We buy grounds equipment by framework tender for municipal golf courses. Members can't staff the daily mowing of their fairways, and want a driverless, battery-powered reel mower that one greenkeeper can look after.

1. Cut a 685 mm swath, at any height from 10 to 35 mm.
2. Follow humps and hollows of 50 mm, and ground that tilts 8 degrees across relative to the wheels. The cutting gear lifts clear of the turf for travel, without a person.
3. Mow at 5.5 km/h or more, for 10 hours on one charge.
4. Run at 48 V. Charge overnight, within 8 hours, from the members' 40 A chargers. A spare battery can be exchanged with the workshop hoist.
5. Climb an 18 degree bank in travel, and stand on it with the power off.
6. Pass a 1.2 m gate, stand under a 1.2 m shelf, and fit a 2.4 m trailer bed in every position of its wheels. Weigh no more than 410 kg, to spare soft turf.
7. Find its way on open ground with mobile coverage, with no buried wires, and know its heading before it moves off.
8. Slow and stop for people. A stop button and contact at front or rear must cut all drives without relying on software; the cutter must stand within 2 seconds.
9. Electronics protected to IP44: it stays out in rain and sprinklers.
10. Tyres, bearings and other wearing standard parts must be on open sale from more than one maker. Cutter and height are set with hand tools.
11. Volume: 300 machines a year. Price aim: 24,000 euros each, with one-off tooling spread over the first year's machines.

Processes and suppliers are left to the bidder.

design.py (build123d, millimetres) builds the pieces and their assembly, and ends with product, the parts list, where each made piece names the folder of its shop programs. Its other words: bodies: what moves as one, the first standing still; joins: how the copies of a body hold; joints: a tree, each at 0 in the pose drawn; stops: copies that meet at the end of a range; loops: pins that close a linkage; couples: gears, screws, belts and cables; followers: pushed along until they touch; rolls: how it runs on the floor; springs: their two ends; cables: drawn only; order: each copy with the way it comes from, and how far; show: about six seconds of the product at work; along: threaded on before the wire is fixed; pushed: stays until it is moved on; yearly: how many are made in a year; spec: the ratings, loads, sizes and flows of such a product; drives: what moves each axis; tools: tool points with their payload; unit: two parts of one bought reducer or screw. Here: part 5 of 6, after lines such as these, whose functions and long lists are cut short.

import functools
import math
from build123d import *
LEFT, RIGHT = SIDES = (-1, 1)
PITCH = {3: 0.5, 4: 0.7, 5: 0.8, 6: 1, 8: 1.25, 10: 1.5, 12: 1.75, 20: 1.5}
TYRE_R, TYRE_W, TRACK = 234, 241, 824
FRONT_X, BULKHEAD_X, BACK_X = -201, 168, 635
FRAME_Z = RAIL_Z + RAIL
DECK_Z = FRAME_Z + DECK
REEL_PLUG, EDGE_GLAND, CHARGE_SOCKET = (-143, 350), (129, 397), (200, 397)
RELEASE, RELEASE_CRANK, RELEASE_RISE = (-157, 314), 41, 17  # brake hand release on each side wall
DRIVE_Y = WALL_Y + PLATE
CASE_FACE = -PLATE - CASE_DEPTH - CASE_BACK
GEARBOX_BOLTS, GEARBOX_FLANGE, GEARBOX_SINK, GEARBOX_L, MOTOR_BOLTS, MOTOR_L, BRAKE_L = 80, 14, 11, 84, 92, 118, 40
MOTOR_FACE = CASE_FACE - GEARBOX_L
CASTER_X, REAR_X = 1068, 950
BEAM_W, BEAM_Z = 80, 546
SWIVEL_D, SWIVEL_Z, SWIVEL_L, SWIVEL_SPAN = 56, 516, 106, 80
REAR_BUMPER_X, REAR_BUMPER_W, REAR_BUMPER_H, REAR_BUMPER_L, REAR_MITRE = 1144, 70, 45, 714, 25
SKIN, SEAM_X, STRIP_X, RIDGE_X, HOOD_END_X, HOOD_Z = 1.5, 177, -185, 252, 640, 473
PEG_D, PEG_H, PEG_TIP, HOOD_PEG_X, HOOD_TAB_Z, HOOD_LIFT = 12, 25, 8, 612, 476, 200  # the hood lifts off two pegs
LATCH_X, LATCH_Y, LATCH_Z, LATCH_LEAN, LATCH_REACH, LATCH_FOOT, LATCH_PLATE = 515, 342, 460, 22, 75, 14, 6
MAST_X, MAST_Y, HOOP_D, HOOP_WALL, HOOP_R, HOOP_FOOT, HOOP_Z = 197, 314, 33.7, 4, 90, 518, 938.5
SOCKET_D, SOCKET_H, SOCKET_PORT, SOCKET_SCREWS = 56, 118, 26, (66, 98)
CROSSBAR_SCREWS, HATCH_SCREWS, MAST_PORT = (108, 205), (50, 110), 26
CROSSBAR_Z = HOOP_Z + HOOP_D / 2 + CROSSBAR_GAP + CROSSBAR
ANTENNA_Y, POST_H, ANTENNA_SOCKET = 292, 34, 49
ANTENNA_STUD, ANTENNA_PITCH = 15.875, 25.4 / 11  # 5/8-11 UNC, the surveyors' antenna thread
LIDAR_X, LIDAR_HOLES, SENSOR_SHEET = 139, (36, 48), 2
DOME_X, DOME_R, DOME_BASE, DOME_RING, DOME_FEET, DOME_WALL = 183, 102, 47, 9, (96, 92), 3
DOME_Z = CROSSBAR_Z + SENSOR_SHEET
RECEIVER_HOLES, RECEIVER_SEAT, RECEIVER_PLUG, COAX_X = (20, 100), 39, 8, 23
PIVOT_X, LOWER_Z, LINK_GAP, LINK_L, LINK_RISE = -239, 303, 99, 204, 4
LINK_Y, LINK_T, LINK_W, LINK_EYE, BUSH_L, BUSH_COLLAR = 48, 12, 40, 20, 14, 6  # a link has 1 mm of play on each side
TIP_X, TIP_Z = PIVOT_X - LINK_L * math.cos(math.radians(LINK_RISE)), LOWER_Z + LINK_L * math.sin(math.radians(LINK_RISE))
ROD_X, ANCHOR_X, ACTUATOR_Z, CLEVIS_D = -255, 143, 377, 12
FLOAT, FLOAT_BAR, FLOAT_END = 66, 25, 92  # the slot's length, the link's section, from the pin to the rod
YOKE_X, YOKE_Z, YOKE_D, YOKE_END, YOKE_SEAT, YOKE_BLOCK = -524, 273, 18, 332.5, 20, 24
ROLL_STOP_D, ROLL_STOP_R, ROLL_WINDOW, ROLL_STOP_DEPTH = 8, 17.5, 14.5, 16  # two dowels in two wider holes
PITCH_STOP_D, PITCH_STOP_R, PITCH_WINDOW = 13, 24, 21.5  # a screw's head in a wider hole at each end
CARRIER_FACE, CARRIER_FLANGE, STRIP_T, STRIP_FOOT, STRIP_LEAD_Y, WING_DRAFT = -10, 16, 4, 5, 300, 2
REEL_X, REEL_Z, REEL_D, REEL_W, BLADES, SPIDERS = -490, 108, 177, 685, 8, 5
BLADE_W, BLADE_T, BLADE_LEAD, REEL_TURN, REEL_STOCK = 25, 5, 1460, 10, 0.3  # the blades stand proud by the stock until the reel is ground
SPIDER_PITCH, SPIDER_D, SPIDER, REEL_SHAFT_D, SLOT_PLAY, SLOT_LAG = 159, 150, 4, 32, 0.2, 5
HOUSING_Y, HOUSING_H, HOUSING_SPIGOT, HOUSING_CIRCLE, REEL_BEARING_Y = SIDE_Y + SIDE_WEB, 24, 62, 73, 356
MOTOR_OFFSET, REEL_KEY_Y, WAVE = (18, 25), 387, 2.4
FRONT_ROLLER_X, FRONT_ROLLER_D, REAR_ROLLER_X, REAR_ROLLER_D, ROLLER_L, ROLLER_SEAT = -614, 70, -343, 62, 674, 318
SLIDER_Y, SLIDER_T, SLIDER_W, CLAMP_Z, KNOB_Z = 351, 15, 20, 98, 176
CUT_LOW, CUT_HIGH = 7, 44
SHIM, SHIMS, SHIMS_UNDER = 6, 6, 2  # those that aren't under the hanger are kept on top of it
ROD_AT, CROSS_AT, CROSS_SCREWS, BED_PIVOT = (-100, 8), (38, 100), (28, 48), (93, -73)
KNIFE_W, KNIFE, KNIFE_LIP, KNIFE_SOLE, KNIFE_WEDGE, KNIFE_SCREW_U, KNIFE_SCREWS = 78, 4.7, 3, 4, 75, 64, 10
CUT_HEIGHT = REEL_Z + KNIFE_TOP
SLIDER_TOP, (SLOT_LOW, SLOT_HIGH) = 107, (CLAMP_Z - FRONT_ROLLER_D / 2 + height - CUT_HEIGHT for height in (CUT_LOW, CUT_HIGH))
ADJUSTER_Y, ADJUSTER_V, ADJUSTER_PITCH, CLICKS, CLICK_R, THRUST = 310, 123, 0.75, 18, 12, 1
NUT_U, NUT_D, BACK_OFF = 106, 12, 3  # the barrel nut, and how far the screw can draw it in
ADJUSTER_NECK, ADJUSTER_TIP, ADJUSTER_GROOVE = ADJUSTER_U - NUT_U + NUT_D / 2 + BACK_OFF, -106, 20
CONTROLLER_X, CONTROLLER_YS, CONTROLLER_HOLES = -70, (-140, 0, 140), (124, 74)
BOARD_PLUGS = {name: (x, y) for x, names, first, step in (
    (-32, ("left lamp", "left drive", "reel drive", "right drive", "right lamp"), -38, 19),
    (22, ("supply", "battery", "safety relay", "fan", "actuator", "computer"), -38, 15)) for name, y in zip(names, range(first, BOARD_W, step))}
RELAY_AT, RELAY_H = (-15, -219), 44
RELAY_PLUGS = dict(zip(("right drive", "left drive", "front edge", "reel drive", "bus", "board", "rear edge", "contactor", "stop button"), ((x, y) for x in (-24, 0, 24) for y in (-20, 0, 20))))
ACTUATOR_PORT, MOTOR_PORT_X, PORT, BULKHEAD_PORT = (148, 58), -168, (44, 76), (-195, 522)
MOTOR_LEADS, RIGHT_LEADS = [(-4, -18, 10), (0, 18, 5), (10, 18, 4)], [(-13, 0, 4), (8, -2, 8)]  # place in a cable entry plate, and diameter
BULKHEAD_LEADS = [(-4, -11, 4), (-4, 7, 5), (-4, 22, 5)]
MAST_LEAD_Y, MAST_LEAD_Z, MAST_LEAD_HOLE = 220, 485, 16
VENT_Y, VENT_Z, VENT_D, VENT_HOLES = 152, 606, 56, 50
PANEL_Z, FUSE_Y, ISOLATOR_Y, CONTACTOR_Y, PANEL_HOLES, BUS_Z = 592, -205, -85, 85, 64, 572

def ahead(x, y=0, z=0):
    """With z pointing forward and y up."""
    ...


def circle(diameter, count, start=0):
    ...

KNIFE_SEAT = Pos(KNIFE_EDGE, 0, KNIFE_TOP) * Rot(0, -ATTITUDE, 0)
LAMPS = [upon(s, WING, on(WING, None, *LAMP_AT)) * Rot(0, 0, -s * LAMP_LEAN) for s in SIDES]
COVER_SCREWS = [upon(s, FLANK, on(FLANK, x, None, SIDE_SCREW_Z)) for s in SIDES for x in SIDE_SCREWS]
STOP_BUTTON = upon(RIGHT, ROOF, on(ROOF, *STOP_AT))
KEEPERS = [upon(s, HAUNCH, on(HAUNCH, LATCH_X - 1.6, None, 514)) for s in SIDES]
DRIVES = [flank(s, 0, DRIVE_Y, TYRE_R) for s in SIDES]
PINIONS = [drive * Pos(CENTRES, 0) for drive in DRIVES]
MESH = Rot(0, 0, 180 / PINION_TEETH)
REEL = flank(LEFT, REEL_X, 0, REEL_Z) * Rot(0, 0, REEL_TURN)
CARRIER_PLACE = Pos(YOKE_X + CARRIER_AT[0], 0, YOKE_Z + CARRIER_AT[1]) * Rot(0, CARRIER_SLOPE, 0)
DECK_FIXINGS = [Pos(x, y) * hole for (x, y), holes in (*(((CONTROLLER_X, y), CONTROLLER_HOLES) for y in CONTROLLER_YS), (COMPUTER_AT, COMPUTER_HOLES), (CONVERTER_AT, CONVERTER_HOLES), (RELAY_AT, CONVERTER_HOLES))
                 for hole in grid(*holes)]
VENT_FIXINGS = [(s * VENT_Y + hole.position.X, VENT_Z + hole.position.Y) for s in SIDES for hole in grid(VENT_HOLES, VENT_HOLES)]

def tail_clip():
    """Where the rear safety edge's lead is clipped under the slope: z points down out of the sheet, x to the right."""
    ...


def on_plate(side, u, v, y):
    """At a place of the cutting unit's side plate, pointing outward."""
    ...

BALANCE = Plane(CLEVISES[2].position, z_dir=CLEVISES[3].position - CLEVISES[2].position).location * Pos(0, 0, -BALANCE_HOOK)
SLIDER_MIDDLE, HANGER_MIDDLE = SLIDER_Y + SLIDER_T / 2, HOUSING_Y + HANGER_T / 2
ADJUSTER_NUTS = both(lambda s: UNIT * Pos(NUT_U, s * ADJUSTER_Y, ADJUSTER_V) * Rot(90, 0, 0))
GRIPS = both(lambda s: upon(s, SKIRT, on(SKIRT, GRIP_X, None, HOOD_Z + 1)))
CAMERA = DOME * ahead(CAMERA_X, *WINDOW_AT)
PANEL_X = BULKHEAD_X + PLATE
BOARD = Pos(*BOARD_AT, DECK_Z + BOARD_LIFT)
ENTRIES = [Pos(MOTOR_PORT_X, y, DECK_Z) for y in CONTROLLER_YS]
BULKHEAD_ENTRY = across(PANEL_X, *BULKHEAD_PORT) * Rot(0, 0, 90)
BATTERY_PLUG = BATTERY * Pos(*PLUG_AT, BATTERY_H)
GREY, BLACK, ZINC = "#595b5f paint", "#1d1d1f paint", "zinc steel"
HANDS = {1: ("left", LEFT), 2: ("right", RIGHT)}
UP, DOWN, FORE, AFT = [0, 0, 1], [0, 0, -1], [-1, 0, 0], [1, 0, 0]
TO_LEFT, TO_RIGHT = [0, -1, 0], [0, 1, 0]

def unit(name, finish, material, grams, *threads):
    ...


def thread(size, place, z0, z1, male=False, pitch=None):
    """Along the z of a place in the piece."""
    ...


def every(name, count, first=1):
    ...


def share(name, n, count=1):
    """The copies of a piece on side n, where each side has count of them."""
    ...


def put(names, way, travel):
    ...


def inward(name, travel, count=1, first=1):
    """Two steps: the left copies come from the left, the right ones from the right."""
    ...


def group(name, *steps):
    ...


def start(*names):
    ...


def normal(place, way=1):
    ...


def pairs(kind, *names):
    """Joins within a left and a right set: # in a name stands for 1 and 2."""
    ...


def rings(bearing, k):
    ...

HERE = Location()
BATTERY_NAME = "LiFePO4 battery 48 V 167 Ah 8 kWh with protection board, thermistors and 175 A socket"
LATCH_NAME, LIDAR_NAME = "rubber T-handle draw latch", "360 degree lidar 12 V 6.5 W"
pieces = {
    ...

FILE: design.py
    "Stop contacts": unit("contact block with ring nut, two positively opening contacts, 12 V 6 A", "black plastic", "PA6", 30, thread(22, HERE, -SKIN, -15, pitch=1)),
    "Charge socket": unit("charging socket M28, 58 V 40 A, IP67 with no plug in", "black plastic", "PBT-GF30", 60, thread(28, HERE, 0, -14, True, 1.5)),
    "Socket nut": unit("ring nut M28 x 1.5", "black plastic", "PA6", 4, thread(28, HERE, 0, 6, pitch=1.5)),
    "Safety relay": unit("two-channel safety relay 12 V 3 W, IP67, with two 8k2 edge inputs, contactor monitoring, reset and force-guided contacts 48 V 6 A", "#d9b41c paint", "aluminium", 380),
    "Filter fan": unit("filter fan 60 mm 12 V 2 W, 25 m3/h, IP54", "black plastic", "PBT-GF30", 90), "Outlet filter": unit("outlet filter 60 mm, IP54", "black plastic", "PBT-GF30", 30),
    "Latch base": unit(LATCH_NAME, GREY, "steel", 90, *[thread(5, Pos(0, y), -LATCH_FOOT, -8) for y in (-24, -38)]), "Latch handle": unit(LATCH_NAME, "#48494c rubber", "rubber EPDM", 30),
    "Latch keeper": unit("keeper for a rubber draw latch", GREY, "steel", 30, *[thread(4, Pos(x, -10), 0, 5) for x in (-8, 8)]),
    "Battery": unit(BATTERY_NAME, "#34363a paint", "steel", 72000), "Battery plug": unit("keyed battery plug 175 A with signal pins", "#2c62b8 plastic", "PC", 200),
    "Motor controller": unit("brushless motor controller 48 V 55 A peak, IP65, with CAN, two-channel safe torque off and a separately fed brake output", BLACK, "aluminium", 900),
    "Computer": unit("navigation computer 12 V 20 W with CAN and Ethernet", "aluminium", "aluminium", 750),
    "Converter": unit("DC converter 48 V to 12 V 10 A", "aluminium", "aluminium", 350),
    "Main fuse": unit("sealed fuse holder with 150 A fuse, 80 V", "black plastic", "PBT-GF30", 160),
    "Isolator": unit("battery isolator switch 48 V 200 A", "#c0281e plastic", "PBT-GF30", 240),
    "Contactor": unit("sealed contactor 48 V 200 A with mirror contact and precharge resistor, coil 12 V 0.5 A", "black plastic", "PBT-GF30", 450),
    "Power bus": unit("power distribution block 48 V 150 A with fuses 4 x 50 A and 3 x 10 A", "black plastic", "PBT-GF30", 420),
}
pieces["Antenna post"]["threads"] = [thread(ANTENNA_STUD, HERE, POST_H + 4, POST_H + 18, True, ANTENNA_PITCH)]
pieces["Height knob"]["threads"] = [thread(6, HERE, -19, -71, True)]
pieces["Roller slider"]["threads"] = [thread(6, Pos(0, 0, SLIDER_T / 2) * Rot(-90, 0, 0), SLIDER_TOP, SLOT_HIGH + 4)]
pieces["Knife adjuster"]["threads"] = [thread(8, HERE, ADJUSTER_NECK - 2.5, ADJUSTER_TIP, True, ADJUSTER_PITCH)]
pieces["Adjuster nut"]["threads"] = [thread(8, Rot(0, 90, 0), -NUT_D / 2, NUT_D / 2, pitch=ADJUSTER_PITCH)]

bodies = {
    "frame": ["Floor-1"],
    **{f"{hand} wheel": [f"{name}-{n}" for name in ("Wheel shaft", "Wheel gear", "End washer", "End bolt", "Wheel hub", "Hub washer", "Castle nut", "Nut pin", "Front rim", "Tyre")]
       + share("Gear key", n, 2) + share("Hub key", n, 2) + share("Wheel bearing inner", n, 2) + share("Wheel stud", n, 4) + share("Wheel nut", n, 4) for n, (hand, _) in HANDS.items()},
    **{f"{hand} pinion": [f"Gearbox output-{n}", f"Pinion key-{n}", f"Pinion-{n}", f"Pinion washer-{n}", f"Pinion screw-{n}"] for n, (hand, _) in HANDS.items()},
    **{f"{hand} rotor": [f"Wheel rotor-{n}", f"Gearbox input-{n}"] for n, (hand, _) in HANDS.items()},
    "fork": ["Fork bridge-1", "Left fork leg-1", "Right fork leg-1", "Caster stem-1", "Stem spacer-1", "Hub spacer-1", "End washer-3", "End bolt-3", "Rear axle-1", *every("Swivel bearing inner", 2), *every("Rear bearing inner", 2), *every("Axle spacer", 2),
             *every("Axle keeper", 2), *every("Keeper washer", 4), *every("Axle bolt", 2), *every("Keeper bolt", 2), *every("Keeper nut", 2)],
    "rear wheel": ["Rear rim-1", "Tyre-3", *every("Rear bearing outer", 2)],
    "lower link": [*every("Lower link", 2), "Link tie-1", *every("Lift lever", 2), "Clevis pin-4", "Clevis clip-4"],
    **{f"{hand} upper link": [f"Upper link-{n}"] for n, (hand, _) in HANDS.items()},
    "actuator": ["Actuator case-1"],
    "actuator rod": ["Actuator rod-1", "Float link-1"],
    "float pin": ["Clevis pin-2", "Clevis clip-2"],
    "channel": ["Lift channel-1", "Roll pin-1", "End washer-4", "End bolt-4", *every("Link bush", 4, 5), *every("Tip screw", 4), *every("Link nut", 4, 5)],
    "yoke": ["Roll block-1", "Grease nipple-1", *every("Roll stop", 2), *every("Roll bush", 2), *every("Yoke bar", 2), *every("Yoke pin", 2), *every("Pitch stop", 2), *every("Shoulder bush", 2), *every("Pivot bolt", 2)],
    "cutting unit": [
        *[f"{name}-1" for name in ("Left side plate", "Right side plate", "Cross bar", "Front rod", "Shield", "Rear shield", "Bumper carrier", "Bumper wing", "Switch strip", "Reel motor", "Counterweight", "Rear roller shaft")],
        *[copy for name in ("Yoke arm", "Arm foot", "Pitch screw", "Rod bolt", "Bearing housing", "Reel bearing outer", "Wave spring", "Reel seal", "Adjuster block", "Click plunger", "Adjuster keeper", "Knife spring",
                            "Cross dowel", "Thrust washer", "Clamp washer", "Clamp bolt", "Clamp nut", "Roller hanger", "Roller block", "Shaft set screw", "Rear roller spacer") for copy in every(name, 2)],
        *[copy for name in ("Foot screw", "Carrier screw", "Cross screw", "Ear spacer", "Ear screw", "Block screw", "Hanger screw", "Shim screw") for copy in every(name, 4)],
        *every("Height shim", 2 * SHIMS), *every("Shield screw", 12), *every("Housing screw", 6), *every("Roller bearing inner", 2, 3)],
    "bedbar": ["Bedbar-1", "Bedknife-1", *every("Bedbar arm", 2), *every("Knife screw", KNIFE_SCREWS), *every("Bedbar bush", 2), *every("Bedbar bolt", 2)],
    **{f"{hand} {part}": [f"{name}-{n}"] for n, (hand, _) in HANDS.items() for part, name in (("nut", "Adjuster nut"), ("adjuster", "Knife adjuster"))},
    "reel": ["Reel shaft-1", "Reel key-1", "Reel motor output-1", *every("Spider", SPIDERS), *every("Blade", BLADES), *every("Reel bearing inner", 2)],
    "sliders": ["Front roller shaft-1", *every("Roller slider", 2), *every("Shaft bolt", 2), *every("Roller bearing inner", 2), *every("Front roller spacer", 2)],
    **{f"{hand} knob": [f"Height knob-{n}"] for n, (hand, _) in HANDS.items()},
    "front roller": ["Front roller-1", *every("Roller bearing outer", 2)],
    "rear roller": ["Rear roller-1", *every("Roller bearing outer", 2, 3)],
    "hood": ["Hood-1", *every("Hood tab", 2), *every("Hood grip", 2), *every("Latch keeper", 2), *every("Keeper screw", 4)],
    **{f"{hand} latch": [f"Latch handle-{n}"] for n, (hand, _) in HANDS.items()},
}

joins = [
    # MAG fillet welds, preheated on 42CrMo4; TIG stitches on the covers; the studs are shot on by capacitor discharge
    *pairs("weld", ("Front wall-1", "Floor-1"), ("Bulkhead-1", "Floor-1"), ("Battery tub-1", "Bulkhead-1"), ("Side wall-#", "Floor-1"), ("Side wall-#", "Bulkhead-1"), ("Side wall-#", "Battery tub-1"),
           ("Front rail-#", "Side wall-#"), ("Front rail-#", "Bulkhead-1"), ("Rear rail-#", "Side wall-#"), ("Rear rail-#", "Bulkhead-1"), ("Rail cap-#", "Front rail-#"), ("Rail cap-3", "Rear rail-1"),
           ("Rail cap-4", "Rear rail-2"), ("Lift cheek-#", "Front wall-1"), ("Actuator lug-#", "Bulkhead-1"), ("Outrigger-#", "Rear rail-#"), ("Mast socket-#", "Outrigger-#"),
           ("Mast panel-#", "Outrigger-#"), ("Tail cheek-#", "Rear rail-#"), ("Latch bracket-#", "Rear rail-#"),
           ("Bulkhead rib-1", "Bulkhead-1"), ("Bulkhead rib-1", "Side wall-#"), ("Battery guide-#", "Bulkhead-1"), ("Locating peg-#", "Rear rail-#"), ("Locating peg-3", "Rear rail-1"),
           ("Front rail-#", "Front wall-1"), ("Front rib-1", "Front wall-1"), ("Seam ledge-1", "Bulkhead-1"), ("Ledge end-#", "Bulkhead-1"), ("Beam sleeve-#", "Tail beam-1"),
           *[(f"Rail sleeve-{k}", f"Front rail-{(k + 1) // 2}") for k in range(1, 5)], *[(f"Rail sleeve-{k}", f"Rear rail-{2 - k % 2}") for k in range(5, 9)],
           *[(f"Rail stud-{k}", f"Rear rail-{(k + 1) // 2}") for k in range(1, 5)],
           ("Tail beam-1", "Tail deck-1"), ("Front tail lug-#", "Tail deck-1"), ("Rear tail lug-#", "Tail deck-1"), ("Rear tail lug-#", "Tail beam-1"), ("Swivel tube-1", "Tail beam-1"), ("Caster stem-1", "Fork bridge-1"),
           ("Left fork leg-1", "Fork bridge-1"), ("Right fork leg-1", "Fork bridge-1"),
           ("Bumper stay-#", "Rear bumper-1"), ("Lower link-#", "Link tie-1"), ("Lift lever-#", "Link tie-1"), ("Roll pin-1", "Lift channel-1"),
           ("Pitch stop-#", "Yoke bar-#"), ("Yoke arm-#", "Arm foot-#"), ("Bedbar arm-#", "Bedbar-1"), ("Antenna post-#", "Crossbar-1"), ("Sensor bracket-1", "Crossbar-1"),
           ("Cover strip-1", "Nose cover-1"), ("Hood tab-#", "Hood-1"), ("Hood grip-#", "Hood-1"), *[(tab, "Deck-1") for tab in every("Cover tab", 4)], *[(boss, "Hoop-1") for boss in every("Hoop boss", 4)],
           *[(spider, "Reel shaft-1") for spider in every("Spider", SPIDERS)], *[(blade, spider) for blade in every("Blade", BLADES) for spider in every("Spider", SPIDERS)]),
    *pairs("press", ("Wheel seal-#", "Axle housing-#"), ("Reel seal-#", "Bearing housing-#"), ("Nut pin-#", "Wheel shaft-#"), ("Chin nut-#", "Nose panel-1"),
           ("Yoke bar-#", "Roll block-1"), ("Yoke pin-#", "Roll block-1"), ("Cross dowel-#", "Cross bar-1"), ("Wheel hub-#", "Wheel shaft-#"),
           ("Swivel bearing outer-#", "Swivel tube-1"), ("Rear bearing outer-#", "Rear rim-1"), ("Roll bush-#", "Roll block-1"), ("Roll stop-#", "Roll block-1"),
           ("Reel bearing inner-#", "Reel shaft-1"), ("Roller bearing outer-#", "Front roller-1"), *[(bearing, "Rear roller-1") for bearing in every("Roller bearing outer", 2, 3)],
           *[(f"Wheel stud-{k}", f"Wheel hub-{(k + 3) // 4}") for k in range(1, 9)],
           *[(f"Wheel bearing {ring}-{k}", f"{seat}-{(k + 1) // 2}") for ring, seat in (("outer", "Axle housing"), ("inner", "Wheel shaft")) for k in range(1, 5)]),
    *pairs("press", ("Cap seal-1", "Swivel cap-1"), ("Cap seal-1", "Swivel tube-1")),  # the O-ring's friction holds the cap
    *pairs("press", ("Battery plug-1", "Battery-1")),  # it latches in its socket and is pulled by hand
    *pairs("press", *[(insert, "Dome cap-1") for insert in every("Dome insert", 4)]),  # knurled, and melted in
    *pairs("glue", ("Bumper wing-1", "Bumper carrier-1"), ("Switch strip-1", "Bumper carrier-1"), ("Rear safety edge-1", "Rear bumper-1"), ("Hood pad-#", "Rear rail-#"), ("Dome window-1", "Dome base-1"), ("Breather-#", "Dome base-1"), ("Seam seal-1", "Seam ledge-1"), ("Lead bush-#", "Crossbar-1"),
           ("LED strip-1", "Light ring-1"),
           *[(pad, "Battery tub-1") for pad in every("Battery pad", 4)]),

    *pairs("snap", ("Motor entry plate-#", "Deck-1"), ("Right entry plate-1", "Deck-1"), ("Bulkhead entry plate-1", "Bulkhead-1"), ("Mast grommet-#", "Mast panel-#"), ("Deck grommet-1", "Deck-1"),
           ("Bulkhead grommet-#", "Bulkhead-1"), ("Crossbar grommet-#", "Crossbar-1"), ("Dome grommet-#", "Dome base-1"), ("Lidar grommet-1", "Dome base-1"),
           *zip(every("Clevis clip", 4), every("Clevis pin", 4))),
]


def hinge(name, on_body, moves, at, axis, **more):
    return {"name": name, "type": "hinge", "on": on_body, "moves": moves, "at": list(at), "axis": axis, **more}


def swing(window, stop, radius):
    """The angle each way that a round stop has in a wider hole."""
    return round(math.degrees(2 * math.asin((window - stop) / 4 / radius)), 1)


LIFT_RANGE, LATCH_OPEN = (-20, 32), 90 + LATCH_LEAN
ROLL_RANGE, PITCH_RANGE = swing(ROLL_WINDOW, ROLL_STOP_D, ROLL_STOP_R), swing(PITCH_WINDOW, PITCH_STOP_D, PITCH_STOP_R)
KNIFE_OPEN, ADJUSTER_OPEN = round(math.degrees(BACK_OFF / (ADJUSTER_V - BED_PIVOT[1])), 2), 360 * BACK_OFF / ADJUSTER_PITCH
RAISED, KNOB_RANGE = {"lift": LIFT_RANGE[1]}, [360 * (height - CUT_HEIGHT) / PITCH[6] for height in (CUT_LOW, CUT_HIGH)]
joints = [
    *[hinge(f"{hand} wheel", "frame", f"{hand} wheel", (0, side * TRACK / 2, TYRE_R), TO_LEFT) for hand, side in HANDS.values()],
    *[hinge(f"{hand} {part}", "frame", f"{hand} {part}", (PINIONS[n - 1] * Pos(0, 0, z)).position, TO_LEFT) for n, (hand, _) in HANDS.items() for part, z in (("pinion", CASE_FACE), ("rotor", MOTOR_FACE - MOTOR_L / 2))],
    hinge("swivel", "frame", "fork", (CASTER_X, 0, SWIVEL_Z + SWIVEL_L / 2), UP),
    hinge("rear wheel", "fork", "rear wheel", (REAR_X, 0, TYRE_R), TO_LEFT),
    hinge("lift", "frame", "lower link", (PIVOT_X, 0, LOWER_Z), TO_RIGHT, range=LIFT_RANGE),
    hinge("channel", "lower link", "channel", (TIP_X, 0, TIP_Z), TO_RIGHT),
    *[hinge(f"{hand} upper link", "frame", f"{hand} upper link", (PIVOT_X, side * (LINK_Y + LINK_T / 2), LOWER_Z + LINK_GAP), TO_RIGHT) for hand, side in HANDS.values()],
    hinge("actuator", "frame", "actuator", (ANCHOR_X, 0, ACTUATOR_Z), TO_RIGHT),
    {"name": "stroke", "type": "slide", "on": "actuator", "moves": "actuator rod", "at": [ROD_X + 100, 0, ACTUATOR_Z], "axis": AFT, "range": [-30, 45]},
    {"name": "float", "type": "turn-slide", "on": "actuator rod", "moves": "float pin", "at": [ROD_X, 0, ACTUATOR_Z], "axis": AFT, "about": TO_RIGHT, "range": {"slide": [0, FLOAT]}},
    hinge("unit roll", "channel", "yoke", (YOKE_X, 0, YOKE_Z), AFT, range=(-ROLL_RANGE, ROLL_RANGE), after=RAISED, holds_by="load"),
    hinge("unit pitch", "yoke", "cutting unit", (YOKE_X, 0, YOKE_Z), TO_RIGHT, range=(-PITCH_RANGE, PITCH_RANGE), after=RAISED, holds_by="load"),
    hinge("reel", "cutting unit", "reel", (REEL_X, 0, REEL_Z), TO_LEFT),
    # With a new reel the knife can only open; as the reel wears, the same screws let it follow 5 mm the other way
    hinge("bedbar", "cutting unit", "bedbar", (REEL_X + BED_PIVOT[0], 0, REEL_Z + BED_PIVOT[1]), TO_LEFT, range=(0, KNIFE_OPEN)),
    *[hinge(f"{hand} nut", "bedbar", f"{hand} nut", ADJUSTER_NUTS[n - 1].position, TO_LEFT) for n, (hand, _) in HANDS.items()],
    *[{"name": f"{hand} adjuster", "type": "screw", "on": f"{hand} nut", "moves": f"{hand} adjuster", "at": list(ADJUSTER_NUTS[n - 1].position), "axis": AFT, "pitch": ADJUSTER_PITCH,
       "range": [0, ADJUSTER_OPEN]} for n, (hand, _) in HANDS.items()],
    # This is the front roller's setting; the rear one is set to match by moving shims from above its hanger to below
    {"name": "cut height", "type": "slide", "on": "cutting unit", "moves": "sliders", "at": [FRONT_ROLLER_X, 0, CLAMP_Z], "axis": DOWN, "range": [CUT_LOW - CUT_HEIGHT, CUT_HIGH - CUT_HEIGHT],
     "after": RAISED, "holds_by": ["Clamp washer-1", "Roller slider-1"]},
    hinge("left knob", "cutting unit", "left knob", (FRONT_ROLLER_X, -SLIDER_MIDDLE, KNOB_Z), UP, range=KNOB_RANGE, after=RAISED),
    {"name": "right knob", "type": "screw", "on": "sliders", "moves": "right knob", "at": [FRONT_ROLLER_X, SLIDER_MIDDLE, KNOB_Z], "axis": UP, "pitch": PITCH[6], "range": KNOB_RANGE, "after": RAISED},
    hinge("front roller", "sliders", "front roller", (FRONT_ROLLER_X, 0, FRONT_ROLLER_D / 2), TO_LEFT),
    hinge("rear roller", "cutting unit", "rear roller", (REAR_ROLLER_X, 0, REAR_ROLLER_D / 2), TO_LEFT),
    *[hinge(f"{hand} latch", "frame", f"{hand} latch", (LATCH_X, side * LATCH_Y, LATCH_Z), [-side, 0, 0], range=(0, LATCH_OPEN), holds_by=[f"Latch handle-{n}", f"Latch keeper-{n}"]) for n, (hand, side) in HANDS.items()],
    # The pegs guide the hood this far; from there it is in the hands, and goes up and away to the rear, which leaves the battery open to a hoist
    {"name": "hood", "type": "slide", "on": "frame", "moves": "hood", "at": [HOOD_PEG_X, 0, HOOD_TAB_Z], "axis": UP, "range": [0, FRAME_Z + PEG_H - PEG_TIP - HOOD_TAB_Z - 1], "lifts_off": True,
     "after": {"left latch": LATCH_OPEN, "right latch": LATCH_OPEN}},
]


def drive_steps(n):
    hand, side = HANDS[n]
    out, back = [0, side, 0], [0, -side, 0]
    key_way = lambda place: list(Plane(place).x_dir)
    one = lambda *names: [f"{name}-{n}" for name in names]
    return [
        group(f"{hand} gear motor", start(*one("Gearbox case", "Gearbox output", "Gearbox input")), put(one("Pinion key"), key_way(PINIONS[n - 1] * MESH), 10), put(one("Pinion"), out, 35),
              put(one("Pinion washer"), out, 10), put(one("Pinion screw"), out, 15),
              put(one("Gear case"), out, 70), put([*share("Gearbox screw", n, 2), *share("Long gearbox screw", n, 2)], out, 80),
              put(one("Wheel motor", "Wheel rotor", "Motor brake", "Motor encoder"), back, 40), put(share("Motor screw", n, 4), back, 30)),
        group(f"{hand} hub", start(*one("Wheel hub")), put(share("Wheel stud", n, 4), back, 45)),
        group(f"{hand} axle", start(*one("Wheel shaft")), put(rings("Wheel bearing", 2 * n - 1), back, 50), put(one("Axle housing"), out, 220), put(rings("Wheel bearing", 2 * n), out, 100),
              *[{"put": [key], "path": [[6 * way * side, 0, 0], [0, 80 * side, 0]]} for key, way in zip(share("Hub key", n, 2), SIDES)], put(one("Wheel seal"), out, 80),
              *[put(key, key_way(DRIVES[n - 1] * turn), 10) for key, turn in zip(share("Gear key", n, 2), circle(0, 2))],
              put(one("Wheel gear"), back, 35), put(one("End washer"), back, 10), put(one("End bolt"), back, 30),
              put(f"@{hand} hub", out, 80), put(one("Hub washer"), out, 30), put(one("Castle nut"), out, 30), put(one("Nut pin"), key_way(DRIVES[n - 1]), 32)),
        {"put": [f"@{hand} gear motor"], "path": [[0, -48 * side, 0], [-25 * (side == LEFT), 0, 20], [0, 0, 400]]}, put(share("Case screw", n, 2), out, 20),
        put(f"@{hand} axle", out, 70), put(share("Axle screw", n, 6), out, 40), put(f"Grease nipple-{n + 1}", out, 10),
    ]


def housing_steps(n):
    hand, side = HANDS[n]
    return [group(f"{hand} reel bearing", start(f"Bearing housing-{n}"), put(f"Wave spring-{n}", [0, -side, 0], 30), put(rings("Reel bearing", n), [0, -side, 0], 30), put(f"Reel seal-{n}", [0, -side, 0], 15)),
            put(f"@{hand} reel bearing", [0, side, 0], 70), put(share("Housing screw", n, 3), [0, side, 0], 40)]


def roller_steps(name, first):
    return [start(f"{name}-1"), put(f"{name} shaft-1", TO_LEFT, 750), put(rings("Roller bearing", first), TO_LEFT, 80), put(rings("Roller bearing", first + 1), TO_RIGHT, 80),
            *inward(f"{name} spacer", 60)]


def along_normals(name, places, travel, first=1, way=1):
    return [put(f"{name}-{k}", normal(place, way), travel) for k, place in enumerate(places, first)]


order = [
    # Chassis
    start("Floor-1"), put("Front wall-1", UP, 30), put("Front rib-1", AFT, 20), put("Bulkhead-1", AFT, 20), put(["Seam ledge-1", *every("Ledge end", 2)], AFT, 10),
    put("Bulkhead rib-1", AFT, 20), put(every("Battery guide", 2), AFT, 60), put("Battery tub-1", AFT, 20), *inward("Side wall", 20), *inward("Wall screw", 20, 2),
    put(every("Actuator lug", 2), FORE, 20), put(every("Front rail", 2), UP, 60), put(every("Rear rail", 2), UP, 60), put(every("Rail cap", 2), FORE, 10), put(every("Rail cap", 2, 3), AFT, 10),
    put(every("Rail sleeve", 6), UP, 45), *inward("Rail sleeve", 45, first=7), put(every("Locating peg", 3), UP, 10), put(every("Rail stud", 4), DOWN, 10),
    put(every("Lift cheek", 2), FORE, 20), *inward("Outrigger", 20), put(every("Mast socket", 2), UP, 20), put(every("Mast panel", 2), UP, 200), *inward("Tail cheek", 20), *inward("Latch bracket", 20),
    put(["Reel plug-1", "Gland-1", "Charge socket-1"], FORE, 35), {"put": ["Socket nut-1"], "path": [[30, 0, 0], [0, -60, 0], [0, 0, 150]]},
    put("Bulkhead entry plate-1", AFT, 10), *inward("Brake release", 20), *inward("Mast grommet", 10),
    *drive_steps(1), *drive_steps(2),

    # Tail and caster
    group("tail", start("Tail beam-1"), *inward("Beam sleeve", 35), put("Swivel tube-1", UP, 80), put("Tail deck-1", UP, 50), put([*every("Front tail lug", 2), *every("Rear tail lug", 2)], DOWN, 20),
          put(rings("Swivel bearing", 1), DOWN, 20), put("Stem spacer-1", UP, 100), put(rings("Swivel bearing", 2), UP, 30),
          put("Clip bolt-1", normal(tail_clip(), -1), 20), put("Cable clip-1", normal(tail_clip()), 15), put("Clip nut-1", normal(tail_clip()), 15)),
    put("@tail", UP, 130), put(every("Tail shim", 4), UP, 110), put(every("Tail shim", 4, 5), UP, 40), *inward("Tail screw", 25, 5),
    group("rear wheel", start("Rear rim-1", "Tyre-3"), put(rings("Rear bearing", 1), TO_LEFT, 120), put("Hub spacer-1", TO_RIGHT, 140), put(rings("Rear bearing", 2), TO_RIGHT, 120), *inward("Axle spacer", 110)),
    group("caster", start("Fork bridge-1"), put("Caster stem-1", UP, 25), put("Left fork leg-1", TO_LEFT, 60), put("Right fork leg-1", TO_RIGHT, 60),
          put("@rear wheel", DOWN, 300), put("Rear axle-1", TO_LEFT, 290), *inward("Axle keeper", 10), *inward("Keeper washer", 10, 2), *inward("Axle bolt", 25), *inward("Keeper bolt", 35),
          *[{"put": [f"Keeper nut-{n}"], "path": [[0, -17 * side, 0], [-68, 0, 0], [0, 60 * side, 0]]} for n, (_, side) in HANDS.items()]),
    group("swivel cap", start("Swivel cap-1"), put("Cap seal-1", DOWN, 10)),
    put("@caster", DOWN, 120), put("End washer-3", UP, 15), put("End bolt-3", UP, 35), put("@swivel cap", UP, 20),
    group("rear bumper", start("Rear bumper-1"), put(every("Bumper stay", 2), DOWN, 10), put("Rear safety edge-1", AFT, 10)),
    put("@rear bumper", AFT, 100), put(every("Bumper bolt", 2), UP, 80), put(every("Bumper nut", 2), DOWN, 25),
    *[put([f"Front rim-{n}", f"Tyre-{n}"], [0, side, 0], 170) for n, (_, side) in HANDS.items()], *inward("Wheel nut", 120, 4),

    # Lift
    group("lower link", start("Link tie-1"), *inward("Lift lever", 60), *inward("Lower link", 20), put(["Link bush-1", "Link bush-5"], TO_LEFT, 20), put(["Link bush-2", "Link bush-6"], TO_RIGHT, 20)),
    *[group(f"{hand} upper link", start(f"Upper link-{n}"), put([f"Link bush-{n + 2}", f"Link bush-{n + 6}"], [0, side, 0], 20)) for n, (hand, side) in HANDS.items()],
    group("actuator", start("Actuator case-1", "Actuator rod-1"), put("Float link-1", FORE, 20)),
    {"put": ["@actuator"], "path": [[-40, 0, 0], [0, -24, 0], [-400, 0, 0]]}, put("@lower link", FORE, 90), put("Balance spring-1", normal(BALANCE), 430),
    put(every("Clevis pin", 4), TO_LEFT, 43), put(every("Clevis clip", 4), UP, 16),
    put(["@left upper link", "@right upper link"], FORE, 60),
    *[step for n, (_, side) in HANDS.items() for step in (
        put([f"Root washer-{2 * n - 1}", f"Root washer-{2 * n + 3}"], [0, side, 0], 10), put(f"Root screw-{n}", [0, side, 0], 60),
        put(f"Root washer-{2 * n}", [0, -side, 0], 19), {"put": [f"Link nut-{n}"], "path": [[0, -15.5 * side, 0], [0, 0, -120]]},
        # Beside the levers, the upper nut is held in a spanner while its screw is turned in
        *[{"put": [copy], "path": [[0, -2 * side, 0], [0, 0, 120]]} for copy in (f"Root washer-{2 * n + 4}", f"Link nut-{n + 2}")], put(f"Root screw-{n + 2}", [0, side, 0], 60))],
    group("channel", start("Lift channel-1"), put("Roll pin-1", FORE, 20)), put("@channel", FORE, 60),
    *[step for n, (_, side) in HANDS.items() for step in (put([f"Tip screw-{n}", f"Tip screw-{n + 2}"], [0, side, 0], 50), put([f"Link nut-{n + 4}", f"Link nut-{n + 6}"], [0, -side, 0], 17))],

    # Cutting unit
    group("reel", start("Reel shaft-1"), *[put(spider, TO_LEFT, 740 - k * SPIDER_PITCH) for k, spider in enumerate(every("Spider", SPIDERS))],
          *[{**put(blade, TO_LEFT, REEL_W), "lead": -BLADE_LEAD, "at": [REEL_X, 0, REEL_Z]} for blade in every("Blade", BLADES)]),
    group("bedbar", start("Bedbar-1"), put(every("Bedbar arm", 2), UP, 10), *inward("Adjuster nut", 20), put("Bedknife-1", DOWN, 10), put(every("Knife screw", KNIFE_SCREWS), normal(KNIFE_SEAT, -1), 20)),
    group("front roller", *roller_steps("Front roller", 1)), group("rear roller", *roller_steps("Rear roller", 3), *inward("Roller block", 30), put(every("Shaft set screw", 2), DOWN, 10)),
    *[group(f"{hand} slider", start(f"Roller slider-{n}"), put(f"Height knob-{n}", UP, 45)) for n, (hand, _) in HANDS.items()],
    *[group(f"{hand} arm", start(f"Arm foot-{n}"), put(f"Yoke arm-{n}", UP, 10)) for n, (hand, _) in HANDS.items()],
    *[group(f"{hand} adjuster", start(f"Adjuster block-{n}"), put(f"Click plunger-{n}", FORE, 20)) for n, (hand, _) in HANDS.items()],
    group("yoke", start("Roll block-1"), *inward("Yoke bar", 35), put(every("Yoke pin", 2), AFT, 25), *inward("Pitch stop", 15),
          put("Roll bush-1", FORE, 25), put("Roll bush-2", AFT, 25), put(every("Roll stop", 2), AFT, 20), put("Grease nipple-1", UP, 10)),
    group("front bumper", start("Bumper carrier-1"), put("Switch strip-1", list(-Plane(CARRIER_PLACE).x_dir), 15), put("Bumper wing-1", normal(CARRIER_PLACE, -1), 25)),
    group("cross bar", start("Cross bar-1"), *inward("Cross dowel", 15)),
    group("cutting unit", start("Right side plate-1"), put("@cross bar", TO_LEFT, 10), put(share("Cross screw", 2, 2), TO_RIGHT, 30), put("Front rod-1", TO_LEFT, 10), put("Rod bolt-2", TO_RIGHT, 30),
          put("@reel", TO_LEFT, 40), *housing_steps(2), put("Left side plate-1", TO_LEFT, 70), put(share("Cross screw", 1, 2), TO_LEFT, 30), put("Rod bolt-1", TO_LEFT, 30), *housing_steps(1),
          put("Rear shield-1", AFT, 60), put(every("Shield screw", 6, 7), AFT, 15), put("@bedbar", AFT, 130), *inward("Bedbar bush", 25), *inward("Bedbar bolt", 45), put("Shield-1", FORE, 90), put(every("Shield screw", 6), FORE, 15),
          put(["@left adjuster", "@right adjuster"], UP, 10), put(every("Block screw", 4), UP, 40), put(every("Knife spring", 2), UP, 25), put(every("Thrust washer", 2), FORE, 10),
          put(every("Knife adjuster", 2), FORE, 110), put(every("Adjuster keeper", 2), UP, 12),
          put("@front roller", DOWN, 60), put("@left slider", TO_LEFT, 25), put("@right slider", TO_RIGHT, 25), put(every("Shaft bolt", 2), FORE, 20),
          *inward("Clamp washer", 10), *inward("Clamp bolt", 40), put("Clamp nut-1", TO_RIGHT, 16), put("Clamp nut-2", TO_LEFT, 16),
          *inward("Roller hanger", 10), *inward("Hanger screw", 40, 2),
          *[put(every("Height shim", 2 * SHIMS)[k::SHIMS], DOWN if k < SHIMS_UNDER else UP, 10) for k in (*range(SHIMS_UNDER)[::-1], *range(SHIMS_UNDER, SHIMS))],
          put("@rear roller", [1, 0, -1], 60), put(every("Shim screw", 4), UP, 110),
          put("Reel key-1", list(Plane(REEL).x_dir), 6), *inward("Ear spacer", 10, 2), put(["Reel motor-1", "Reel motor output-1"], TO_LEFT, 35), put("Counterweight-1", TO_RIGHT, 10), *inward("Ear screw", 50, 2),
          put(["@left arm", "@right arm"], UP, 10), put(every("Foot screw", 4), UP, 25), put("@yoke", UP, 100), *inward("Shoulder bush", 20), *inward("Pivot bolt", 40),
          put("Pitch screw-1", TO_RIGHT, 25), put("Pitch screw-2", TO_LEFT, 25),
          put("@front bumper", normal(CARRIER_PLACE), 30), put(every("Carrier screw", 4), normal(CARRIER_PLACE), 15)),
    put("@cutting unit", FORE, 70), put("End washer-4", FORE, 10), put("End bolt-4", FORE, 30),

    # Mast
    group("dome cap", start("Dome cap-1"), put(every("Dome insert", 4), DOWN, 12)),
    group("dome", start("Dome base-1"), put("Dome window-1", FORE, 10), put([*every("Dome grommet", 2), "Lidar grommet-1", *every("Breather", 2)], UP, 40),
          {"put": ["Camera-1"], "path": [[3, 0, 0], [0, 0, 40]]}, put(every("Camera screw", 2), UP, 35), put("Receiver-1", UP, 20), put(every("Receiver screw", 4), UP, 15),
          put("Light ring-1", UP, 10), put("LED strip-1", UP, 15), put("@dome cap", UP, 20)),
    group("hoop", start("Hoop-1"), put(every("Hoop boss", 4), UP, 10)),
    group("mast", start("Crossbar-1"), put(every("Antenna post", 2), UP, 10), put("Sensor bracket-1", UP, 30), put(every("Lead bush", 2), DOWN, 10), put(["Lidar-1", "Lidar window-1"], DOWN, 30), put(every("Lidar screw", 4), UP, 12),
          put(every("Crossbar grommet", 2), UP, 10), put("@hoop", DOWN, 30), put(every("Crossbar screw", 4), UP, 20), put("@dome", UP, 10), put(every("Dome screw", 4), DOWN, 65), put(every("Antenna", 2), UP, 25),
          put(every("Antenna plug", 2), DOWN, 12), put("Hoop plate-1", DOWN, 10), put(every("Plate screw", 4), DOWN, 10)),
    put("@mast", UP, 90), *[{"put": share("Mast set screw", n, 2), "path": [[0, -60 * side, 0], [130, 0, 0], [0, 0, 300]]} for n, (_, side) in HANDS.items()],

    # Electrics
    put(["Main fuse-1", "Isolator-1", "Contactor-1"], AFT, 160), put(every("Panel screw", 6), AFT, 90), put("Power bus-1", FORE, 20), put(every("Panel screw", 2, 7), FORE, 15),
    put(["Filter fan-1", "Outlet filter-1"], FORE, 10), put(every("Box screw", len(VENT_FIXINGS), len(DECK_FIXINGS) + 1), FORE, 40),
    group("deck", start("Deck-1"), put([*every("Cover tab", 4), "Deck grommet-1", *every("Motor entry plate", 2), "Right entry plate-1"], UP, 10),
          put([*every("Motor controller", 3), "Computer-1", "Converter-1", "Safety relay-1"], UP, 10), put(every("Box screw", len(DECK_FIXINGS)), UP, 15),
          put(every("Board post", 4), UP, 10), put("Control board-1", UP, 10), put(every("Board screw", 4), UP, 10)),
    {"put": ["@deck"], "path": [[0, 0, 8], [-60, 0, 0], [0, 0, 250]]}, put(every("Deck screw", 4), UP, 20), put(every("Bulkhead grommet", 2), AFT, 10), put(every("Battery pad", 4), UP, 300),
    {"put": ["Battery-1"], "path": [[0, 0, 300], [70, 0, 0], [0, 0, 300]]}, put("Battery plug-1", UP, 20), put(every("Battery knob", 2), UP, 20), put(every("Hood pad", 2), UP, 10),

    # Covers
    group("hood", start("Hood-1"), put(every("Hood tab", 2), DOWN, 20), *along_normals("Hood grip", GRIPS, 10, way=-1),
          *along_normals("Latch keeper", KEEPERS, 10), *[put(share("Keeper screw", n, 2), normal(KEEPERS[n - 1], -1), 10) for n in HANDS]),
    put("Seam seal-1", UP, 10), {"put": ["@hood"], "path": [[0, 0, HOOD_LIFT], [250, 0, 0], [0, 0, 400]]},
    *[put([f"Latch base-{n}", f"Latch handle-{n}"], [0, side, 0], 60) for n, (_, side) in HANDS.items()], put(every("Latch screw", 4), DOWN, 15),
    group("nose cover", start("Nose cover-1"), put("Cover strip-1", normal(STOP_BUTTON, -1), 10), put("Stop button-1", normal(STOP_BUTTON), 20), put("Stop contacts-1", normal(STOP_BUTTON, -1), 20)),
    {"put": ["@nose cover"], "path": [[0, 0, 25], [-20, 0, 120], [-400, 0, 0]]}, *along_normals("Cover screw", COVER_SCREWS, 12, 5),
    group("nose panel", start("Nose panel-1"), put(every("Chin nut", 2), UP, 10), *along_normals("Lamp", LAMPS, 10, way=-1), *[put(share("Cover screw", n, 2), normal(LAMPS[n - 1]), 12) for n in HANDS]),
    put("@nose panel", FORE, 80), put(every("Chin screw", 2), DOWN, 15), put(every("Cover screw", 2, 9), normal(STOP_BUTTON), 12),
]


def run(d, corners, body="frame"):
    """The points of a cable that runs straight between corners (x, y, z), each bent to 3.5 diameters or to a fourth number."""
    corners = [tuple(corner) for corner in corners]
    spots = [Vector(corner[:3]) for corner in corners]
    ways = [(b - a).normalized() for a, b in zip(spots, spots[1:])]
    points = [(spots[0], ways[0])]
    for corner, spot, before, after in zip(corners[1:], spots[1:], ways, ways[1:]):
        setback = (*corner[3:], 3.5 * d)[0] * math.tan(math.radians(before.get_angle(after) / 2))
        points += [(spot - before * setback, before), (spot + after * setback, after)]
    return [[body, [round(c, 1) for c in spot], [round(c, 3) for c in way]] for spot, way in (*points, (spots[-1], ways[-1]))]


def cable(d, *corners, finish="black rubber", start="frame", then=()):
    """start: the body at its first end; then: further points, on a body that moves."""
    through = run(d, corners)
    through[0][0] = start
    return {"d": d, "finish": finish, "through": [*through, *then]}


def point(place, *local):
    return tuple((place * Pos(*local)).position)


def plug(name, height):
    """Up from a plug of the control board."""
    x, y, z = point(BOARD, *BOARD_PLUGS[name], 1.6)
    return (x, y, z), (x, y, height)


def relay(name, height):
    """Up from a socket of the safety relay."""
    x, y, z = point(Pos(*RELAY_AT, DECK_Z), *RELAY_PLUGS[name], RELAY_H)
    return (x, y, z), (x, y, height)


def through_bulkhead(k, beyond):
    """Rearward through a hole of the bulkhead's entry plate."""
    return [point(BULKHEAD_ENTRY, *BULKHEAD_LEADS[k][:2], z) for z in (-25, beyond)]


def outlet(y, height, reach, drop):
    """Forward out of a motor controller, and down through the deck."""
    return (CONTROLLER_X - 66, y, DECK_Z + height), (MOTOR_PORT_X - reach, y, DECK_Z + height), (MOTOR_PORT_X - reach, y, drop)


def inlet(y, height):
    """Down into the top of a motor controller."""
    return (CONTROLLER_X + 35, y, height), (CONTROLLER_X + 35, y, DECK_Z + 60)


def up_the_mast(side, x, y, z):
    port, way = FRAME_Z + SOCKET_PORT, side * MAST_LEAD_Y
    return ((x, y, z), (x, way, z), (155, way, MAST_LEAD_Z), (MAST_X, way, MAST_LEAD_Z), (MAST_X, side * 245, port), (MAST_X, side * MAST_Y, port), (MAST_X, side * MAST_Y, HOOP_Z, HOOP_R),
            (MAST_X, side * MAST_PORT, HOOP_Z), (MAST_X, side * MAST_PORT, RECEIVER_Z - RECEIVER_PLUG))


def on_motor(n, x, height, back, reach=50):
    """Down onto a wheel motor, so far behind its flange."""
    return point(PINIONS[n - 1], x, height + reach, MOTOR_FACE - back), point(PINIONS[n - 1], x, height, MOTOR_FACE - back)


RED, RECEIVER_Z, (LEFT_Y, REEL_Y, RIGHT_Y) = "#b02018 rubber", DOME_Z + RECEIVER_SEAT, CONTROLLER_YS
STUB = ahead(FRONT_X, *REEL_PLUG) * Pos(0, 0, 52) * Rot(0, 0, -31) * Rot(0, 90, 0)
REEL_GLAND = on_plate(LEFT, *MOTOR_OFFSET, HOUSING_Y + HOUSING_H + 112) * Rot(0, 0, 20)
BUS_FACE, BUS_FOOT = BULKHEAD_X - 40, BUS_Z - 40

# Rails
#   48 V, 150 A: battery, main fuse, isolator, contactor, power bus, in 25 mm2. From the bus, 50 A fuses and 2 x 6 mm2 to each motor
#     controller, and 10 A fuses to the lift actuator and to the brakes. The converter (10 A fuse) and the charging socket (50 A fuse,
#     2 x 6 mm2) are joined ahead of the contactor, so the computer and the radios stay awake while it charges with its hood shut.
#     The rail floats and is under 60 V, so no metal is earthed.
#   12 V, 10 A: converter to the control board (computer, lamps, fan, safety relay and contactor coil: 3.3 A) and up the left mast leg (receiver, lidar, camera, LED strip: 1.4 A).
#   3.3 V: the control board's own regulator; the receiver feeds the antennas through their coaxial leads.
#   Controllers, converter and computer give off 130 W at full load. The deck, the cover and the filter fan's air take 9 W/K: a rise of 15 K.
# Drivers and inputs
#   Wheel motors (35 A, 52 A peak): the left and the right controller, 3 x 6 mm2 each; their brakes (48 V 0.5 A) and encoders have leads of their own to them.
#   Reel motor (28 A, 50 A peak), its Hall sensors and its brake (48 V 0.5 A): the middle controller, by way of the reel plug.
#   Lift actuator (3 A): its own driver, which reads its limit switches and position; CAN from the control board.
#   Stop button (two channels), front and rear safety edge (8k2 loops, so that a cut or pinched lead trips too): the safety relay, and no software.
#     Its contacts, two in series on each line, open the contactor's coil, both torque-off inputs of each controller, and the 48 V of all three brakes.
#     A controller only switches its brake's low side, so no motor that generates can hold a brake off. The reel then stands within 1.7 s,
#     and the machine slows at 0.45 g, under the 0.49 g at which its tail would lift.
#     The relay resets, by way of the control board, only if the contactor's mirror contact shows that it has opened.
#     The lidar's fields slow and stop the machine ahead of an obstacle and round the caster's swing; the edges are the last resort, at creeping speed.
#   Lamps, fan: the control board. Battery, controllers, actuator, computer: CAN on the control board.
#   Lidar, camera, LED strip, antennas: receiver, then Ethernet down the right mast leg. The mast's two leads end in M8 plugs, which pass its grommets and ports.
cables = [
    cable(10, point(BATTERY_PLUG, -35, -14, 14), point(BATTERY_PLUG, -75, -14, 14), (285, FUSE_Y, PANEL_Z), (PANEL_X + 44, FUSE_Y, PANEL_Z), finish=RED),
    cable(10, (198, FUSE_Y + 25, PANEL_Z), (198, ISOLATOR_Y - 30, PANEL_Z), finish=RED),
    cable(10, (200, ISOLATOR_Y + 30, PANEL_Z + 12), (200, CONTACTOR_Y - 30, PANEL_Z + 12), finish=RED),
    cable(10, (207, CONTACTOR_Y - 30, 578), (207, 15, 578), (BULKHEAD_X, 15, 578), finish=RED),
    cable(10, point(BATTERY_PLUG, -35, 14, 14), point(BATTERY_PLUG, -65, 14, 14), (230, -15, 550), (BULKHEAD_X, -15, 550)),
    cable(8, (203, ISOLATOR_Y + 30, 578), (203, -26, 578), (BULKHEAD_X, -26, 578), finish=RED),
    cable(8, (FRONT_X + 30, *CHARGE_SOCKET), (-110, *CHARGE_SOCKET), (-110, RIGHT_Y - 2, 397), point(ENTRIES[2], *RIGHT_LEADS[1][:2], -77), point(ENTRIES[2], *RIGHT_LEADS[1][:2], 116), (60, 18, 590), (BUS_FACE, 18, 590), finish=RED),
    *[cable(10, (BUS_FACE, side * 45, 578), (80, side * 45, 578), *inlet(y - 18, 578), finish=RED) for side, y in zip(SIDES, (LEFT_Y, RIGHT_Y))],
    cable(10, (BUS_FACE, -18, 578), *inlet(REEL_Y - 18, 578), finish=RED),
    cable(6, (140, -60, 562), (140, -100, 562), (115, -166, 562), (115, -166, DECK_Z + 44), finish=RED),
    cable(5, *plug("supply", 545), (115, -134, 545), (115, -134, DECK_Z + 44)),
    cable(5, *plug("battery", 518), (150, -80, 518), *through_bulkhead(2, 60), point(BATTERY_PLUG, -75, 0, 29), point(BATTERY_PLUG, -35, 0, 29)),
    cable(5, *relay("contactor", 540), *through_bulkhead(1, 30), (203, CONTACTOR_Y, 530), (203, CONTACTOR_Y, PANEL_Z - 25)),
    cable(6, *plug("safety relay", 602), *relay("board", 602)[::-1]),
    cable(4, (150, -60, 585), (150, -90, 585), *relay("bus", 585)[::-1], finish=RED),
    *[cable(5, *relay(f"{name} drive", z), *inlet(y + 2, z)) for name, y, z in zip(("left", "reel", "right"), CONTROLLER_YS, (566, 600, 608))],
    cable(4, *plug("fan", 548), (120, 30, 548), (120, VENT_Y, 548), (155, VENT_Y, 548), (155, VENT_Y, VENT_Z - 30)),
    cable(6, *plug("computer", 556), (113, 115, 556), (113, 115, DECK_Z + 56)),
    *[cable(5, *plug(name, 556), *inlet(y + 18, 556)) for name, y in zip(("left drive", "reel drive", "right drive"), CONTROLLER_YS)],
    *[cable(4, *plug(f"{hand} lamp", 542), (-20, side * 70, 542), (-150, side * 80, 542), point(LAMPS[n - 1], 0, 0, -45), point(LAMPS[n - 1], 0, 0, -14)) for n, (hand, side) in HANDS.items()],
    cable(4, *relay("stop button", 560), point(STOP_BUTTON, 0, 0, -63), point(STOP_BUTTON, 0, 0, -46)),

    cable(10, *outlet(LEFT_Y - 18, 28, 4, 415), (-10, -75, 415), (20, -3, 297), point(PINIONS[0], -12, 63, MOTOR_FACE - 89)),
    cable(10, *outlet(RIGHT_Y - 18, 28, 4, 440), (MOTOR_PORT_X - 4, 3, 297), point(PINIONS[1], 12, 63, MOTOR_FACE - 89)),
    cable(5, *outlet(LEFT_Y + 18, 31, 0, 445), (-50, -50, 335), *on_motor(1, 0, 32, 169, 69)),
    cable(4, *outlet(LEFT_Y + 18, 25, -10, 450), (-60, -22, 344), *on_motor(1, 0, 45, 122, 63)),
    cable(5, *outlet(RIGHT_Y + 18, 31, 0, 440), (-120, 60, 335), *on_motor(2, 0, 32, 169, 69)),
    cable(4, *outlet(RIGHT_Y + 18, 25, -10, 445), (-105, 60, 342), *on_motor(2, 0, 45, 122, 63)),
    *[cable(5, (RELEASE[0], side * (DRIVE_Y - 10), RELEASE[1]), (RELEASE[0], side * 190, RELEASE[1]), (-side * 65, side * 110, 322), (-side * 50, -side * 49, 322), *on_motor(n, 0, 52, 141, 36), finish="grey plastic")
      for n, (_, side) in HANDS.items()],  # the brakes' Bowden cables
    cable(10, *outlet(REEL_Y - 18, 28, 4, 446), (-125, REEL_PLUG[0], REEL_PLUG[1] - 4), (FRONT_X + 12, REEL_PLUG[0], REEL_PLUG[1] - 4)),
    *[cable(d, *outlet(REEL_Y + y, 28 - x / 2, -x, 450), (-150 + x, -60, 446), (-150 + x, REEL_PLUG[0] + x - 5, REEL_PLUG[1] + 6), (FRONT_X + 12, REEL_PLUG[0] + x - 5, REEL_PLUG[1] + 6)) for x, y, d in MOTOR_LEADS[1:]],
    cable(12, point(STUB, 0, 0, 118), point(STUB, 0, 0, 124), then=run(12, [(-400, -420, 275), point(REEL_GLAND, 0, 145, 0), point(REEL_GLAND, 0, 83, 0)], "cutting unit")),
    cable(6, (112, 50, ACTUATOR_Z + 26), (112, 50, 428), (ACTUATOR_PORT[0] + 3, 54, 448), (ACTUATOR_PORT[0] + 3, 54, BUS_FOOT), finish=RED, start="actuator"),
    cable(4, (100, 50, ACTUATOR_Z + 26), (100, 50, 436), (ACTUATOR_PORT[0] - 4, 62, 458), (ACTUATOR_PORT[0] - 4, 62, 515), *plug("actuator", 515)[::-1], start="actuator"),

    cable(4, *relay("front edge", 552), (-130, -170, 552), point(ENTRIES[2], *RIGHT_LEADS[0][:2], 78), point(ENTRIES[2], *RIGHT_LEADS[0][:2], -30), (-176, *EDGE_GLAND), (FRONT_X - 26, *EDGE_GLAND),
          then=run(4, [(-480, 270, 312), point(CARRIER_PLACE, 110, STRIP_LEAD_Y, 11.5), point(CARRIER_PLACE, 0, STRIP_LEAD_Y, 11.5)], "cutting unit")),
    cable(4, *relay("rear edge", 536), *through_bulkhead(0, 52), (225, -206, 450), (740, -206, 450), point(tail_clip(), 16, -40, 3.2), point(tail_clip(), 16, 35, 3.2),
          (REAR_BUMPER_X + 38, -206, BEAM_Z - 8), (REAR_BUMPER_X + 38, -206, BEAM_Z + 9)),
    cable(5, *up_the_mast(LEFT, 115, -187, DECK_Z + 24)),
    cable(5, *up_the_mast(RIGHT, 118, 189, DECK_Z + 26)),

    cable(4, (LIDAR_X, 0, CROSSBAR_Z), (LIDAR_X, 0, DOME_Z + 21), (LIDAR_X - 7, 0, DOME_Z + 33), (LIDAR_X - 7, 0, RECEIVER_Z + 14), (DOME_X - 32, 0, RECEIVER_Z + 14)),
    cable(3, point(CAMERA, 0, 10, -9), point(CAMERA, 0, 25, -9), (DOME_X - 32, -25, RECEIVER_Z + 12)),
